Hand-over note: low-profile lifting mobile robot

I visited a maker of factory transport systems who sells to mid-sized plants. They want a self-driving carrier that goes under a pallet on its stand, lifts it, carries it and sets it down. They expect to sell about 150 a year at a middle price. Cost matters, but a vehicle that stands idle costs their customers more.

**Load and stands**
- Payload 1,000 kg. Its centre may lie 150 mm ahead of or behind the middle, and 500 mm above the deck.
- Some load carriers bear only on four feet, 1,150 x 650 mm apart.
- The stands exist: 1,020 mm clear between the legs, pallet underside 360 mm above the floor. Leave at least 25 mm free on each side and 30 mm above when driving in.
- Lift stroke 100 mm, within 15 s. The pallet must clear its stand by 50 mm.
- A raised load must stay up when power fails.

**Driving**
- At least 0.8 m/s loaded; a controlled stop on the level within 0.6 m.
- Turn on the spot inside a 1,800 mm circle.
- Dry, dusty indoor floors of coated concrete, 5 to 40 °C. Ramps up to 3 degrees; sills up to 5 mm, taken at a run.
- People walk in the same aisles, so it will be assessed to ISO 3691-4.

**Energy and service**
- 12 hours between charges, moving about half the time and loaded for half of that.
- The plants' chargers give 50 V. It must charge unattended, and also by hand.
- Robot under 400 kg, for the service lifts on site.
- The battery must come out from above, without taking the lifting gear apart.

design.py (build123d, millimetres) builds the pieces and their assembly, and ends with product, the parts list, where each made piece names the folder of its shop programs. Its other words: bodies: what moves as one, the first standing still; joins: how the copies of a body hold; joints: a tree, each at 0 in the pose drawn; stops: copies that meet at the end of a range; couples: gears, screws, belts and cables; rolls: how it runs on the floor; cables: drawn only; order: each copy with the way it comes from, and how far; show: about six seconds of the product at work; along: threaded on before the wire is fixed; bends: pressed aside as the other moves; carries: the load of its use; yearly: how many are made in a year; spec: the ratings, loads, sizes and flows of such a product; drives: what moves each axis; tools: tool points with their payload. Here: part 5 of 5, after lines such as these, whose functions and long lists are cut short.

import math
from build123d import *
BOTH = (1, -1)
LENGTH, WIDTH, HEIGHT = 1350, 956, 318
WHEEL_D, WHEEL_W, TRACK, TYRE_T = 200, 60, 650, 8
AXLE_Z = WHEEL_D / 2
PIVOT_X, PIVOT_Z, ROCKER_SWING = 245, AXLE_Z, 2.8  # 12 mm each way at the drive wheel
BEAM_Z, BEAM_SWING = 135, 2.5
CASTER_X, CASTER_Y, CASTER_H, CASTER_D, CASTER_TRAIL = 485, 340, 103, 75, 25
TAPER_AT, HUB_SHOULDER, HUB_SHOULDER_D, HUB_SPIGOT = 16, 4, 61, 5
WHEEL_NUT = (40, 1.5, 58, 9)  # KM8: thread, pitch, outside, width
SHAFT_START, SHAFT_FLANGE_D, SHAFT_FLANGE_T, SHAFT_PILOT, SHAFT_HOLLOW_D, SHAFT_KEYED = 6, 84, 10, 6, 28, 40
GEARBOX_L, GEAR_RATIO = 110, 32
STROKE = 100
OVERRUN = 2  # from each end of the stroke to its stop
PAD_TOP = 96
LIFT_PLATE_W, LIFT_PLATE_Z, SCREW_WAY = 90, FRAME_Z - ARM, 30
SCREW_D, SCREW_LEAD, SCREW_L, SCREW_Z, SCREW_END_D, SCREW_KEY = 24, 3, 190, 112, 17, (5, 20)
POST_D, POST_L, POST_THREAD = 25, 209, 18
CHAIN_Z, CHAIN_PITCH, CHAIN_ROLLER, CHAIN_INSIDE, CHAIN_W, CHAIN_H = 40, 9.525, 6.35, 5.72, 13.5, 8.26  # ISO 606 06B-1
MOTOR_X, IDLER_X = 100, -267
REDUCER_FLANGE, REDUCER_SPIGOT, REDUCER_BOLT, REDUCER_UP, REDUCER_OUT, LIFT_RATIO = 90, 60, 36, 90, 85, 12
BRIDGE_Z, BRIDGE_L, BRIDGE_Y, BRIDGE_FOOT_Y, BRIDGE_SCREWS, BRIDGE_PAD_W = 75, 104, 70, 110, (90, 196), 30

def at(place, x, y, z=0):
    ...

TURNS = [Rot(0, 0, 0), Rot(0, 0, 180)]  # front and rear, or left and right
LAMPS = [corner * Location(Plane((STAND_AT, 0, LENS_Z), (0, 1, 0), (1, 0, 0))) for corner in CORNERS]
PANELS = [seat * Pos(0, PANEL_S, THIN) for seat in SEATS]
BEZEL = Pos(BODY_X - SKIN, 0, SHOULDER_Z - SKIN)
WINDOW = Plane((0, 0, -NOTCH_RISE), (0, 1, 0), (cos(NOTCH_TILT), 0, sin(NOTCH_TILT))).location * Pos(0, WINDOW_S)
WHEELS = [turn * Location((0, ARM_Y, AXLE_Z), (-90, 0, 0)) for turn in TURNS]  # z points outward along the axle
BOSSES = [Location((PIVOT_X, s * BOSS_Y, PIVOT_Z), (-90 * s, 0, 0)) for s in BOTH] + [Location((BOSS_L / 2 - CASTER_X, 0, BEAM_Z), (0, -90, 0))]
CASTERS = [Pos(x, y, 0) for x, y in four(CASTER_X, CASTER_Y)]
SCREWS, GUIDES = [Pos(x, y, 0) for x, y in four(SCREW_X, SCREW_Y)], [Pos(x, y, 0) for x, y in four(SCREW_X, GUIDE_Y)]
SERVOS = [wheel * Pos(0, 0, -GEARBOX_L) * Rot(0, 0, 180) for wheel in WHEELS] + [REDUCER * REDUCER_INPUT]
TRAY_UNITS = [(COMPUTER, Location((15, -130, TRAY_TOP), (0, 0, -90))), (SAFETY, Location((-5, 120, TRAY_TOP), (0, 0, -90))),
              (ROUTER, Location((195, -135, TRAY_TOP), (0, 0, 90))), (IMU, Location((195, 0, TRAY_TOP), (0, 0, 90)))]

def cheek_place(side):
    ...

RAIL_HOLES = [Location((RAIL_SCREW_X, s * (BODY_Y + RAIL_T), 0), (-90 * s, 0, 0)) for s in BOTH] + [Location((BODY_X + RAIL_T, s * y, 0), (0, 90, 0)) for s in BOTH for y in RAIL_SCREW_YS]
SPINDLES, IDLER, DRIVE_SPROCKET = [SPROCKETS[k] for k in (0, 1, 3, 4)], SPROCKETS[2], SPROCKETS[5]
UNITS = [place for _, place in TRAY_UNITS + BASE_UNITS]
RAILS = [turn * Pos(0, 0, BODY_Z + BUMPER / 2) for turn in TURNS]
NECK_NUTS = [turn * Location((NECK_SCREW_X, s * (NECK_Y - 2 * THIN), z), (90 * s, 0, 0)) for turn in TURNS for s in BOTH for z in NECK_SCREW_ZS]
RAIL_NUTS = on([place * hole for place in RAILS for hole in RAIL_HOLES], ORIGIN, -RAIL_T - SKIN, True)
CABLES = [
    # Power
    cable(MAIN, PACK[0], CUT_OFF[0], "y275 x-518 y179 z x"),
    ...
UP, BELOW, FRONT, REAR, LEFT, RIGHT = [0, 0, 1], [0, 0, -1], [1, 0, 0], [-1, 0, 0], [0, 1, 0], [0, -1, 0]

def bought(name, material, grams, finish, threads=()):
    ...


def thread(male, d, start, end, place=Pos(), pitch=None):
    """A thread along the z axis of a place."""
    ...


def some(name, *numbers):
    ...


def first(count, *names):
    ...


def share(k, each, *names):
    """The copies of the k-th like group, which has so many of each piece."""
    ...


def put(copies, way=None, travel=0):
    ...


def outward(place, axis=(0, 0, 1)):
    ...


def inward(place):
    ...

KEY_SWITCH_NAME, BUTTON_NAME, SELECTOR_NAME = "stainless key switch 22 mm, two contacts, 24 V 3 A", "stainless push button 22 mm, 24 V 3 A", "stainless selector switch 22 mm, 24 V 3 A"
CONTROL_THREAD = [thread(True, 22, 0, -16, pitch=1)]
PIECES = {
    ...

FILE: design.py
    "Selector body": bought(SELECTOR_NAME, "stainless steel 304", 32, "stainless steel", CONTROL_THREAD),
    "Selector knob": bought(SELECTOR_NAME, "stainless steel 304", 14, "stainless steel"),
}
PIECES["Wheel shaft"]["threads"] = [thread(True, WHEEL_NUT[0], SHAFT_START, TAPER_AT, pitch=WHEEL_NUT[1])]

SIDES = ("left", "right")
CASTER_NAMES = ("front left", "rear left", "rear right", "front right")
CASTER_CARRIERS = ("left rocker", "beam", "beam", "right rocker")
SERVO_PARTS = ("Servo stator", "Servo brake", "Servo encoder")


def caster_parts(k):
    return share(k, 1, "Caster pad", "Caster plate") + share(k, 4, "Caster bolt")


BODIES = {
    "chassis": ["Base plate-1"],
    **{f"{side} rocker": share(k, 1, "Rocker arm", "Pivot boss", "Stop pin", "Wheel hub", "Hub seal", "Gearbox case", *SERVO_PARTS) + share(k, 2, "Pivot bush", "Wheel bearing cup")
       + share(k, 6, "Hub bolt") + share(k, 4, "Servo bolt") + caster_parts(3 * k) for k, side in enumerate(SIDES)},
    **{f"{side} wheel": share(k, 1, "Wheel shaft", "Shaft cap", "Wheel lock nut", "Wheel centre", "Tyre", "Gearbox output") + share(k, 2, "Wheel bearing cone") + share(k, 6, "Wheel bolt") for k, side in enumerate(SIDES)},
    **{f"{side} rotor": share(k, 1, "Servo rotor", "Servo key", "Gearbox input") for k, side in enumerate(SIDES)},
    "beam": ["Rear beam-1", "Pivot boss-3"] + share(2, 2, "Pivot bush") + caster_parts(1) + caster_parts(2),
    **{f"{name} swivel": share(k, 1, "Caster fork") for k, name in enumerate(CASTER_NAMES)},
    **{f"{name} caster": share(k, 2, "Caster wheel") for k, name in enumerate(CASTER_NAMES)},
    "deck": first(1, "Deck plate", "Centre panel", "Switch flag", "Deck junction box")
    + first(2, "Deck rim", "Deck rail", "Lift plate", "Panel rib", "Radio frame", "Radio window", "Antenna", "Skirt side", "Skirt end", "Flag screw", "Junction screw")
    + first(4, "Deck cross tube", "Corner plate", "Corner bar", "Sensor window", "Pallet sensor", "Lead nut", "Nut carrier", "Carrier cushion", "Guide post", "Post washer", "Washer screw", "Post bolt", "Tube grommet")
    + first(6, "Deck outrigger") + first(8, "Stop ring", "Spherical washer", "Carrier bolt", "Carrier washer") + first(10, "Skirt pad", "Skirt screw") + first(12, "Panel screw", "Rivet nut", "Sensor screw") + first(24, "Nut bolt"),
    **{f"{name} screw": share(k, 1, "Lead screw", "Screw collar", "Screw lock nut", "Screw key", "Screw sprocket", "Set screw") + share(k, 2, "Screw bearing inner ring") for k, name in enumerate(CASTER_NAMES)},
    "drive sprocket": first(1, "Reducer output", "Reducer key", "Drive sprocket") + ["Set screw-5"],
    "idler": ["Idler sprocket-1"],
    "lift rotor": ["Servo rotor-3", "Servo key-3", "Reducer input-1"],
}


def joined(how, copies, others):
    """Each copy to its partner, or all to one."""
    others = [others] * len(copies) if isinstance(others, str) else others
    return [[a, b, how] for a, b in zip(copies, others)]


def twice(copies):
    return [copy for copy in copies for _ in range(2)]


BULKHEADS = ["Drive bulkhead-1", "End bulkhead-1", "Pin bulkhead-1", "End bulkhead-2"]
BULKHEAD_LUGS = [some("Pad lug", *numbers) for numbers in ((1, 2, 3, 4), (5, 6), (7, 8, 9, 10), (11, 12))]
JOINS = [
    # Jig-held MIG fillets; the covers are stitched by TIG and ground flush
    *joined("weld", first(2, "Long web", "Bridge pad", "Battery stand") + first(3, "Slider pad") + BULKHEADS, "Base plate-1"),
    *joined("weld", first(4, "Weld nut") + first(2, "Stop pin"), twice(first(2, "End bulkhead")) + first(2, "Rocker arm")),
    *joined("weld", first(4, "Battery nut"), first(2, "Battery stand") * 2),
    *joined("weld", twice(BULKHEADS) + first(2, "Rocker stub", "Horn tie"), first(2, "Long web") * 6),
    *joined("weld", ["Base plate-1"] + first(2, "Long web"), "Stub bulkhead-1"),
    *joined("weld", first(2, "Horn tie"), "End bulkhead-2"),
    *joined("weld", first(2, "Hood cheek"), first(1, "Left hood", "Right hood")),
    *[join for lugs, bulkhead in zip(BULKHEAD_LUGS, BULKHEADS) for join in joined("weld", lugs, bulkhead)],
    *joined("weld", first(2, "Panel rib") + ["Jack tab-1"], twice(["Centre panel-1"]) + ["Idler slider-1"]),
    *joined("weld", first(3, "Pivot boss") + first(4, "Caster pad"), ["Rocker arm-1", "Rocker arm-2", "Rear beam-1", "Rocker arm-1", "Rear beam-1", "Rear beam-1", "Rocker arm-2"]),
    *joined("weld", first(2, "Deck rim", "Deck rail", "Radio frame") + first(4, "Corner plate") + first(6, "Deck outrigger") + first(10, "Skirt pad"), "Deck plate-1"),
    *joined("weld", first(4, "Corner plate", "Corner bar"), twice(first(2, "Deck rail")) * 2),
    *joined("weld", first(4, "Corner plate", "Corner bar"), some("Deck rim", 1, 2, 2, 1) + first(4, "Corner plate")),
    *joined("weld", twice(first(4, "Deck cross tube") + first(2, "Lift plate")), first(2, "Deck rail") * 6),
    *joined("weld", first(6, "Deck outrigger") + ["Deck rim-1"], ["Deck rail-1"] * 3 + ["Deck rail-2"] * 3 + ["Deck rim-2"]),
    *joined("weld", first(1, "Main wall", "Left wall") + first(2, "Panel seat") + first(4, "Recess cheek"), "Shoulder-1"),
    *joined("weld", ["Left wall-1", "Panel seat-1", "Panel seat-2"], ["Main wall-1", "Main wall-1", "Left wall-1"]),
    *joined("weld", first(4, "Recess cheek"), twice(first(2, "Panel seat"))),
    *joined("press", first(6, "Pivot bush"), twice(first(3, "Pivot boss"))),
    *joined("press", first(4, "Wheel bearing cup") + first(2, "Hub seal"), twice(first(2, "Wheel hub")) + first(2, "Wheel hub")),
    *joined("press", first(4, "Wheel bearing cone") + first(2, "Shaft cap"), twice(first(2, "Wheel shaft")) + first(2, "Wheel shaft")),
    *joined("press", first(8, "Screw bearing inner ring"), twice(first(4, "Lead screw"))),
    *joined("press", first(8, "Guide bush") + first(4, "Guide wiper"), twice(first(4, "Guide housing")) + first(4, "Guide housing")),
    *joined("press", first(8, "Stop ring"), twice(first(4, "Guide post"))),
    *joined("press", first(8, "Unit nut") + first(6, "Board nut"), "Electronics tray-1"),
    *joined("press", first(6, "Station nut"), twice(some("End carrier", 1, 2, 2))),
    *joined("press", first(12, "Rail nut"), ["Main wall-1"] * 6 + ["Rear cover-1"] * 6),
    *joined("press", first(8, "Neck nut"), twice(twice(first(2, "Neck end")))),
    *joined("press", first(16, "Plate nut"), twice(twice(twice(first(2, "Panel seat"))))),
    *joined("crimp", first(12, "Rivet nut"), [piece for tube in first(4, "Deck cross tube") for piece in ("Deck rail-2", tube, "Deck rail-1")]),  # set by folding behind the tube's wall
    *joined("press", first(4, "Tube grommet") + first(2, "Tail grommet"), first(4, "Deck cross tube") + first(2, "Bumper rail")),
    ["Connecting link-1", "Chain-1", "linked"],
    ["Bezel insert-1", "Camera bezel-1", "press"],  # knurled, and melted in
    *joined("glue", first(2, "Wear tape") + first(4, "Wear patch", "Cover pad"), "Base plate-1"),
    *joined("overmould", first(2, "Tyre"), first(2, "Wheel centre")),
    *joined("glue", first(2, "Radio window") + first(4, "Sensor window"), first(2, "Radio frame") + first(4, "Corner plate")),
    *joined("glue", first(4, "Lamp lens"), ["Main wall-1", "Rear cover-1", "Rear cover-1", "Main wall-1"]),
    *joined("glue", ["Camera window-1", "Camera bezel-1"], ["Camera bezel-1", "Main wall-1"]),
    *joined("snap", first(2, "Bumper") + first(4, "Duct lid"), first(2, "Bumper rail") + first(4, "Cable duct")),
]


def hinge(name, base, where, axis, **more):
    return {"name": name, "type": "hinge", "on": base, "moves": name, "at": list(where), "axis": axis, **more}


# The controller keeps the lift between 0 and its stroke; the range runs on to the stops
JOINTS = [
    *[hinge(f"{side} rocker", "chassis", BOSSES[k].position, LEFT, range=[-ROCKER_SWING, ROCKER_SWING], holds_by="load") for k, side in enumerate(SIDES)],
    hinge("beam", "chassis", (-CASTER_X, 0, BEAM_Z), FRONT, range=[-BEAM_SWING, BEAM_SWING], holds_by="load"),
    *[hinge(f"{side} wheel", f"{side} rocker", (0, s * TRACK / 2, AXLE_Z), LEFT) for side, s in zip(SIDES, BOTH)],
    *[hinge(f"{side} rotor", f"{side} rocker", servo.position, LEFT) for side, servo in zip(SIDES, SERVOS)],
    *[hinge(f"{name} swivel", base, at(place, 0, 0, CASTER_H), UP) for name, base, place in zip(CASTER_NAMES, CASTER_CARRIERS, CASTERS)],
    *[hinge(f"{name} caster", f"{name} swivel", at(place, -CASTER_TRAIL, 0, CASTER_D / 2), LEFT) for name, place in zip(CASTER_NAMES, CASTERS)],
    {"name": "lift", "type": "slide", "on": "chassis", "moves": "deck", "at": [0, 0, LIFT_PLATE_Z], "axis": UP, "range": [-OVERRUN, STROKE + OVERRUN]},
    *[hinge(f"{name} screw", "chassis", at(place, 0, 0, PAD_TOP), UP) for name, place in zip(CASTER_NAMES, SCREWS)],
    hinge("drive sprocket", "chassis", (MOTOR_X, 0, BRIDGE_Z), UP),
    hinge("idler", "chassis", (IDLER_X, 0, CHAIN_Z), UP),
    hinge("lift rotor", "chassis", SERVOS[2].position, LEFT),
]

STOPS_MET = [
    *[{"joint": f"{side} rocker", "at": s * ROCKER_SWING, "between": share(k, 1, "Stop pin", "Long web")} for k, side in enumerate(SIDES) for s in BOTH],
    *[{"joint": "beam", "at": s * BEAM_SWING, "between": ["Rear beam-1", f"Long web-{n + 1}"]} for n, s in enumerate(BOTH)],
    {"joint": "lift", "at": -OVERRUN, "between": ["Stop ring-2", "Guide housing-1"]},
    {"joint": "lift", "at": STROKE + OVERRUN, "between": ["Stop ring-1", "Guide housing-1"]},
]

COUPLES = [
    *[{"follows": f"{side} rotor", "drive": f"{side} wheel", "ratio": GEAR_RATIO, "between": share(k, 1, "Gearbox input", "Gearbox output"), "unit": True} for k, side in enumerate(SIDES)],
    {"follows": "front left screw", "drive": "lift", "ratio": -360 / SCREW_LEAD, "between": ["Lead screw-1", "Lead nut-1"], "unit": True},
    *[{"follows": f"{name} screw", "drive": "front left screw", "between": [f"Screw sprocket-{k + 1}", "Screw sprocket-1"], "belt": "Chain-1"} for k, name in enumerate(CASTER_NAMES) if k],
    *[{"follows": joint, "drive": "front left screw", "between": [wheel, "Screw sprocket-1"], "belt": "Chain-1", "crossed": True} for joint, wheel in (("drive sprocket", "Drive sprocket-1"), ("idler", "Idler sprocket-1"))],
    {"follows": "lift rotor", "drive": "drive sprocket", "ratio": LIFT_RATIO, "between": ["Reducer input-1", "Reducer output-1"], "unit": True},
]


def servo_steps(k):
    way = inward(SERVOS[k])
    return [{"group": f"servo {k + 1}", "steps": [put(share(k, 1, "Servo rotor", *SERVO_PARTS)), put(f"Servo key-{k + 1}", outward(SERVOS[k], FRONT), 6)]},
            put(f"@servo {k + 1}", way, 40), put(share(k, 4, "Servo bolt"), way, 22)]


def bush_steps(k):
    return [put(f"Pivot bush-{2 * k + 1}", inward(BOSSES[k]), 26), put(f"Pivot bush-{2 * k + 2}", outward(BOSSES[k]), 26)]


def rocker_steps(k):
    """A rocker is built up with its whole drive, then slid on to its stub."""
    n, side, out, back = k + 1, SIDES[k], outward(WHEELS[k]), inward(WHEELS[k])
    return [
        {"group": f"{side} hub", "steps": [
            put(f"Wheel hub-{n}"), put([f"Wheel bearing cup-{2 * n}", f"Wheel bearing cone-{2 * n}"], out, 30), put(f"Hub seal-{n}", out, 10), put(f"Wheel shaft-{n}", out, 64),
            put([f"Wheel bearing cup-{2 * n - 1}", f"Wheel bearing cone-{2 * n - 1}"], back, 32), put(f"Wheel lock nut-{n}", back, 12)]},
        {"group": f"{side} tread", "steps": [put(f"Wheel centre-{n}"), {"put": [f"Tyre-{n}"], "in_place": "poured"}]},  # injected round it in a mould
        {"group": f"{side} drive", "steps": [
            put(f"Rocker arm-{n}"), put(f"Pivot boss-{n}", out, 40), put(f"Stop pin-{n}", back, 21), put(f"Caster pad-{3 * k + 1}", BELOW, 10), *bush_steps(k), put(f"@{side} hub", out, 16),
            put(share(k, 1, "Gearbox case", "Gearbox output", "Gearbox input"), back, 45), put(share(k, 6, "Hub bolt"), out, 42), put(f"@{side} tread", out, 70), put(share(k, 6, "Wheel bolt"), out, 22),
            put(f"Shaft cap-{n}", out, 20), *servo_steps(k)]},
        put(f"@{side} drive", out, 460), put(f"Pivot cap-{n}", out, 10), put(f"Pivot screw-{n}", out, 26),
    ]


def hood_steps(k):
    """A hood is lowered outside its wheel, and pushed in under the web's flange."""
    hood, out = f"{SIDES[k].title()} hood", outward(WHEELS[k])
    return [{"group": hood, "steps": [put(f"{hood}-1"), put(f"Hood cheek-{k + 1}", out, 5)]},
            {"put": [f"@{hood}"], "path": [[0, 45 * BOTH[k], 0], [0, 0, 190]]}, put(share(k, 4, "Hood screw"), UP, 7)]


def screw_steps(k):
    n, across = k + 1, outward(SPINDLES[k], FRONT)
    return [
        {"group": f"screw unit {n}", "steps": [
            put(share(k, 1, "Lead screw", "Lead nut")), put(f"Nut carrier-{n}", UP, 155), put(share(k, 6, "Nut bolt"), BELOW, 22), put(f"Screw collar-{n}", BELOW, 76), put(f"Bearing cap-{n}", BELOW, 76),
            *[put(some("Screw bearing outer ring", m) + some("Screw bearing inner ring", m), BELOW, 70) for m in (2 * n, 2 * n - 1)], put(f"Screw lock nut-{n}", BELOW, 42), put(f"Bearing block-{n}", BELOW, 70),
            put(f"Screw key-{n}", across, 5), put(f"Screw sprocket-{n}", BELOW, 28), put(f"Set screw-{n}", across, 10)]},
        put(f"@screw unit {n}", UP, 175), put(share(k, 4, "Block bolt"), UP, 27),
    ]


def guide_steps(k):
    n = k + 1
    return [
        {"group": f"post {n}", "steps": [put(f"Guide post-{n}"), put(f"Stop ring-{2 * n}", UP, 14)]},
        {"group": f"guide {n}", "steps": [
            put(f"Guide housing-{n}"), put(f"Guide bush-{2 * n - 1}", BELOW, 82), put(f"Guide bush-{2 * n}", UP, 32), put(f"Guide wiper-{n}", UP, 6), put(f"@post {n}", UP, POST_L),
            put(f"Stop ring-{2 * n - 1}", BELOW, 5), put(f"Post washer-{n}", BELOW, 5), put(f"Washer screw-{n}", BELOW, 22)]},
        put(f"@guide {n}", UP, 175), put(share(k, 4, "Guide bolt"), UP, 22),
    ]


def control_steps(k, plate, controls):
    """Each control goes in from the front, and takes its nut from behind."""
    out, back = outward(PANELS[k]), inward(PANELS[k])
    return [{"group": plate, "steps": [put(f"{plate}-1"), *[put(control, out, 36) for control in controls], put(some("Control nut", *range(7 * k + 1, 7 * k + len(controls) + 1)), back, 36)]},
            put(f"@{plate}", out, 40), put(share(k, 8, "Plate screw"), out, 7)]


def end_steps(k):
    """The carrier and the two corner stands of one end, with what they hold."""
    stations = [("Speaker-1", 0)] if k == 0 else [("Battery isolator-1", 1), ("Charging socket-1", 2)]
    out, steps = (FRONT, REAR)[k], []
    for corner, stand in ((2 * k, f"Scanner stand-{k + 1}"), (2 * k + 1, f"Lamp stand-{k + 1}")):
        way = outward(LAMPS[corner])
        scanner = [put(f"Laser scanner-{k + 1}", UP, 10), put(share(k, 2, "Scanner screw"), BELOW, 9)] if corner % 2 == 0 else []
        steps += [{"group": stand, "steps": [put(stand), *scanner, put(share(corner, 2, "Board spacer"), way, 8), put(f"Lamp board-{corner + 1}", way, 8), put(share(corner, 2, "Board screw"), way, 13)]},
                  put(f"@{stand}", UP, 180), put(share(corner, 2, "Stand screw"), UP, 9)]
    nuts = [nut for _, n in stations for nut in share(n, 2, "Station nut")]
    steps += [{"group": f"carrier {k + 1}", "steps": [put(f"End carrier-{k + 1}"), put(nuts, (REAR, FRONT)[k], 3)]}, put(f"@carrier {k + 1}", UP, 180), put(share(k, 3, "Carrier screw"), UP, 9)]
    for unit, n in stations:
        steps += [{"put": [unit], "path": [[2 * out[0], 0, 0], [0, 0, 150]]}, put(share(n, 2, "Station screw"), out, 9)]
    return steps


def neck_steps(k):
    end = f"Neck end-{k + 1}"
    return [{"group": end, "steps": [put(end), *[put(share(2 * k + side, 2, "Neck nut"), outward(NECK_NUTS[4 * k + 2 * side]), 3) for side in range(2)]]},
            put(f"@{end}", UP, 40), put(share(k + 2, 4, "Neck screw"), (FRONT, REAR)[k], 7)]


def rail_nut_steps(k):
    return [put(f"Rail nut-{n + 1}", outward(RAIL_NUTS[n]), 3) for n in range(6 * k, 6 * k + 6)]


def bumper_steps(k):
    out, n = (FRONT, REAR)[k], k + 1
    flanks = [outward(RAILS[k] * hole) for hole in RAIL_HOLES[:2]]
    return [put(f"Bumper rail-{n}", out, 150),
            *[put(f"Rail screw-{6 * k + m + 1}", way, 13) for m, way in enumerate(flanks)], put(some("Rail screw", *range(6 * k + 3, 6 * k + 7)), out, 13),
            put(f"Tail grommet-{n}", out, 13), put(f"Bumper-{n}", out, 155)]


ORDER = [
    # Chassis, pivots and running gear
    *[{"group": f"battery stand {n}", "steps": [put(f"Battery stand-{n}"), put(some("Battery nut", n, n + 2), BELOW, 5)]} for n in (1, 2)],
    *[{"group": bulkhead, "steps": [put(bulkhead), put(lugs, way, 10)]} for bulkhead, lugs, way in zip(BULKHEADS, BULKHEAD_LUGS, (FRONT, REAR, REAR, FRONT))],
    put("Base plate-1"), put(first(2, "Bridge pad") + first(3, "Slider pad"), UP, 10), *[put(f"@battery stand {n}", UP, 20) for n in (1, 2)], *[put(f"@{bulkhead}", UP, 80) for bulkhead in BULKHEADS],
    put("Stub bulkhead-1", UP, 80), put(first(4, "Weld nut"), BELOW, 12), put(first(2, "Long web"), UP, 180), put("Rocker stub-1", LEFT, 10), put("Rocker stub-2", RIGHT, 10),
    put(first(2, "Horn tie"), UP, 10), put(first(2, "Wear tape", "Wear patch"), UP, 180),
    {"put": share(1, 2, "Wear patch"), "path": [[0, 0, 10], [-33, 0, 0], [0, 0, 170]]}, put(first(12, "Pad shim"), UP, 125), put(first(2, "Lift pad"), UP, 125), put(first(12, "Pad bolt"), UP, 27),
    {"put": first(3, "Servo drive"), "path": [[-5, 0, 0], [0, 0, 125]]}, put(first(6, "Drive screw"), REAR, 9), put(first(6, "Buffer"), BELOW, 8),
    {"group": "charging contacts", "steps": [put("Charge block-1"), put(first(2, "Charge contact"), BELOW, 5), put(first(2, "Contact screw"), BELOW, 37),
                                             put(first(2, "Contact sleeve"), UP, 30), put(first(2, "Contact washer"), UP, 16), put(first(2, "Ring terminal"), UP, 16), put(first(2, "Contact nut"), UP, 16)]},
    {"put": ["@charging contacts"], "path": [[0, 0, 15], [-72, 0, 0], [0, 0, 180]]}, *[{"put": first(4, name), "path": [[0, 0, 40], [-72, 0, 0], [0, 0, 150]]} for name in ("Large washer", "Block screw")],
    {"put": ["Beam pin-1"], "path": [[260, 0, 0], [0, 0, 110]]}, put("Keeper plate-1", UP, 110), put(first(2, "Keeper screw"), FRONT, 17),
    *rocker_steps(0), *rocker_steps(1), *hood_steps(0), *hood_steps(1),
    {"group": "rear axle", "steps": [put("Rear beam-1"), put("Pivot boss-3", REAR, 62), put(some("Caster pad", 2, 3), BELOW, 10), *bush_steps(2)]},
    {"put": ["@rear axle"], "path": [[-105, 0, 0], [0, 0, 130]]}, put("Pivot cap-3", REAR, 10), put("Pivot screw-3", REAR, 26),
    *[put(share(k, 1, "Caster plate", "Caster fork") + share(k, 2, "Caster wheel"), BELOW, 80) for k in range(4)], put(first(16, "Caster bolt"), BELOW, 18),
    # Lift
    *[step for k in range(4) for step in screw_steps(k) + guide_steps(k)],
    {"group": "lift gearmotor", "steps": [
        put("Motor bridge-1"), put(first(1, "Reducer case", "Reducer output", "Reducer input"), UP, 40), put(first(4, "Reducer bolt"), BELOW, 13), put("Reducer key-1", outward(DRIVE_SPROCKET, FRONT), 5),
        put("Drive sprocket-1", BELOW, 30), put("Set screw-5", outward(DRIVE_SPROCKET, FRONT), 9), *servo_steps(2)]},
    put("@lift gearmotor", UP, 180), put(first(4, "Bridge screw"), UP, 13),
    {"group": "tensioner", "steps": [put("Idler slider-1"), put("Jack tab-1", BELOW, 5), put(first(1, "Idler stud", "Idler sprocket"), BELOW, 20), put("Idler nut-1", UP, 12)]},
    {"put": ["@tensioner"], "path": [[0, 0, 20], [10, 0, 0], [0, 0, 150]]}, put(first(2, "Slider washer"), UP, 5), put(first(2, "Slider bolt"), UP, 22), {"put": ["Jack screw-1"], "path": [[32, 0, 0], [0, 0, 170]]},
    # With the idler run back and the four nuts set level, the chain's open end is led through the bulkheads' slots and round each sprocket,
    #   by the hand ways behind them. The connecting link closes it in the battery bay, and the jack screw tensions it
    {"put": ["Chain-1", "Connecting link-1"], "in_place": "threaded"},
    *[step for k, s in enumerate(BOTH) for step in ({"put": share(k, 2, "Chain guard"), "path": [[125 * s, 0, 0], [0, 0, 180]]}, put(share(k, 4, "Guard screw"), [s, 0, 0], 9))],
    {"group": "end switches", "steps": [put("Switch bracket-1"), put(first(2, "End switch"), FRONT, 30), put(some("Switch nut", 1, 3), FRONT, 30), put(some("Switch nut", 2, 4), REAR, 25)]},
    put("@end switches", UP, 120), put(first(2, "Bracket screw"), UP, 13),
    # Electrics
    put("Earth strap-1", BELOW, 5), put("Strap screw-1", BELOW, 11),
    {"put": ["Code reader-1"], "path": [[0, 0, 5], [30, 0, 0], [0, 0, 180]]},
    put(first(1, "Fuse box", "Precharge unit", "Bus block", "Converter", "Diode module") + first(2, "Bumper coupler") + first(4, "Contactor"), UP, 180), put(first(2 * len(UNITS), "Unit screw")[2 * len(TRAY_UNITS):], UP, 180),
    {"group": "tray", "steps": [
        put("Electronics tray-1"), put(first(8, "Unit nut") + first(6, "Board nut"), BELOW, 3), put(first(1, "Computer", "Safety controller", "Router", "Inertial sensor"), UP, 10), put(first(8, "Unit screw"), UP, 9),
        put(first(14, "Board spacer")[8:], UP, 8), put("Interface board-1", UP, 8), put(first(14, "Board screw")[8:], UP, 13)]},
    put("@tray", UP, 30), put(first(4, "Tray screw"), UP, 11), *end_steps(0), *end_steps(1),
    put(first(4, "Cable duct"), UP, 10), put(first(8, "Duct screw"), UP, 48), put(first(4, "Duct lid"), UP, 10),
    # Covers
    put(first(2, "Shoulder stand"), UP, 150), put(share(2, 4, "Stand screw"), UP, 9), *[put(share(k, 2, "Cover pad"), way, 5) for k, way in enumerate((LEFT, RIGHT))],
    *neck_steps(0), *neck_steps(1), put(first(2, "Neck side"), UP, 120), *[put(share(k, 4, "Neck screw"), way, 7) for k, way in enumerate((LEFT, RIGHT))],
    {"group": "camera", "steps": [put("Camera bezel-1"), put("Bezel insert-1", UP, 5), put("Camera window-1", outward(BEZEL * WINDOW), 5), put("Depth camera-1", BELOW, 32), put(first(2, "Camera screw"), REAR, 9)]},
    {"group": "cover", "steps": [
        put("Shoulder-1"), put("Main wall-1", BELOW, 10), put("Left wall-1", BELOW, 10), put(first(2, "Panel seat"), BELOW, 10), *[put(f"Recess cheek-{k + 1}", outward(TURNS[k // 2] * cheek_place(BOTH[k % 2]), (0, 0, BOTH[k % 2])), 5) for k in range(4)],
        *rail_nut_steps(0), *[put(share(k, 8, "Plate nut"), inward(PANELS[k]), 3) for k in range(2)], *[put(f"Lamp lens-{k + 1}", inward(LAMPS[k]), 10) for k in (0, 3)], put("@camera", BELOW, 150), put("Bezel screw-1", UP, 7)]},
    {"group": "rear", "steps": [put("Rear cover-1"), *rail_nut_steps(1), *[put(f"Lamp lens-{k + 1}", inward(LAMPS[k]), 10) for k in (1, 2)]]},
    put("@cover", UP, 270), put(first(2, "Shoulder screw"), UP, 7), put("@rear", REAR, 160),
    *[put(share(k, 4, "Cover screw"), way, 9) for k, way in enumerate((FRONT, REAR))], *[put(share(k + 4, 2, "Cover screw"), way, 9) for k, way in enumerate((LEFT, RIGHT))],
    *control_steps(0, "Control plate", [share(0, 1, "Stop button body", "Stop button head"), first(1, "Key switch body", "Key switch barrel"),
                                        *[share(k, 1, "Push button body", "Push button cap") for k in range(2)], *[share(k, 1, "Selector body", "Selector knob") for k in range(3)]]),
    *control_steps(1, "Stop plate", [share(1, 1, "Stop button body", "Stop button head")]),
    *bumper_steps(0), *bumper_steps(1),
    # Deck
    {"group": "deck", "steps": [
        put("Deck plate-1"), put(first(2, "Deck rail"), BELOW, 10), put(first(4, "Deck cross tube") + first(6, "Deck outrigger"), BELOW, 40), put(first(2, "Lift plate"), BELOW, 10),
        put("Deck rim-1", BELOW, 30), put("Deck rim-2", BELOW, 30), put(first(2, "Radio frame") + first(4, "Corner plate") + first(10, "Skirt pad"), BELOW, 40), put(first(4, "Corner bar"), BELOW, 30),
        put(first(12, "Rivet nut"), UP, 10), put(some("Tube grommet", 1, 2), REAR, 53), put(some("Tube grommet", 3, 4), FRONT, 53),
        put(first(2, "Radio window") + first(4, "Sensor window"), UP, 6), put(first(2, "Antenna") + first(4, "Pallet sensor"), BELOW, 40), put(first(12, "Sensor screw"), BELOW, 7),
        put(first(2, "Skirt side", "Skirt end"), BELOW, 55), put(first(10, "Skirt screw"), BELOW, 12), put("Switch flag-1", BELOW, 10), put(first(2, "Flag screw"), BELOW, 9),
        put("Deck junction box-1", UP, 45), put(first(2, "Junction screw"), UP, 9)]},
    # The deck lands on flat faces. Its bolts go in last, through the opening, and clamp the posts where their guides hold them
    put(first(4, "Carrier cushion", "Spherical washer"), UP, 50), put("@deck", UP, 180), put(first(8, "Carrier washer") + share(1, 4, "Spherical washer"), UP, 27), put(first(8, "Carrier bolt") + first(4, "Post bolt"), UP, 47),
    {"group": "panel", "steps": [put("Centre panel-1"), put(first(2, "Panel rib"), BELOW, 10)]},
    put("Battery-1", UP, 250), put(first(4, "Battery screw"), UP, 13), put("@panel", UP, 45), put(first(12, "Panel screw"), UP, 17),
]

product = {
    "name": "Low-profile lifting mobile robot, 1000 kg",
    "yearly": 150,
    "pieces": PIECES,
    "bodies": BODIES,
    "joins": JOINS,
    "joints": JOINTS,
    "stops": STOPS_MET,
    "bends": [list(pair) for pair in zip(first(6, "Buffer"), twice(first(2, "Rocker arm") + ["Rear beam-1"]))],
    "couples": COUPLES,
    "rolls": {"along": FRONT, "wheels": [[f"{side} wheel", f"Tyre-{k + 1}"] for k, side in enumerate(SIDES)] + [[f"{name} caster", f"Caster wheel-{2 * k + 1}"] for k, name in enumerate(CASTER_NAMES)]},
    # Wheels: 2.39 N m x 32 x 0.94 = 72 N m. Lift: 2.39 N m x 12 x 0.95 = 27 N m, and the screws, 29% efficient, need 21 N m for 13 kN;
    #   the drive's current limit keeps the peak to what chain and stops bear
    "drives": [*[{"joint": f"{side} wheel", "by": share(k, 1, "Servo stator", "Servo rotor"), "rated": 65, "peak": 130, "speed": 562, "brake": True} for k, side in enumerate(SIDES)],
               {"joint": "lift", "by": ["Servo stator-3", "Servo rotor-3"], "rated": 13000, "peak": 20000, "speed": 12.5, "brake": True}],
    "tools": [{"on": "Centre panel-1", "at": [0, 0, HEIGHT], "payload_kg": 1000}],
    "carries": [{"on": ["Deck plate-1", "Centre panel-1"], "newtons": 9810}],
    "cables": CABLES,
    "order": ORDER,
    "show": [{"move": {"roll": 500}, "seconds": 1.5}, {"move": {"lift": STROKE}, "seconds": 2}, {"light": True, "seconds": 0.5}, {"move": {"roll": -300}, "seconds": 2}, {"move": {"lift": 0}, "seconds": 1.5}],
    "spec": {"size": [LENGTH, WIDTH, HEIGHT], "grams": 290000, "volts": 50, "run_hours": 12},
}
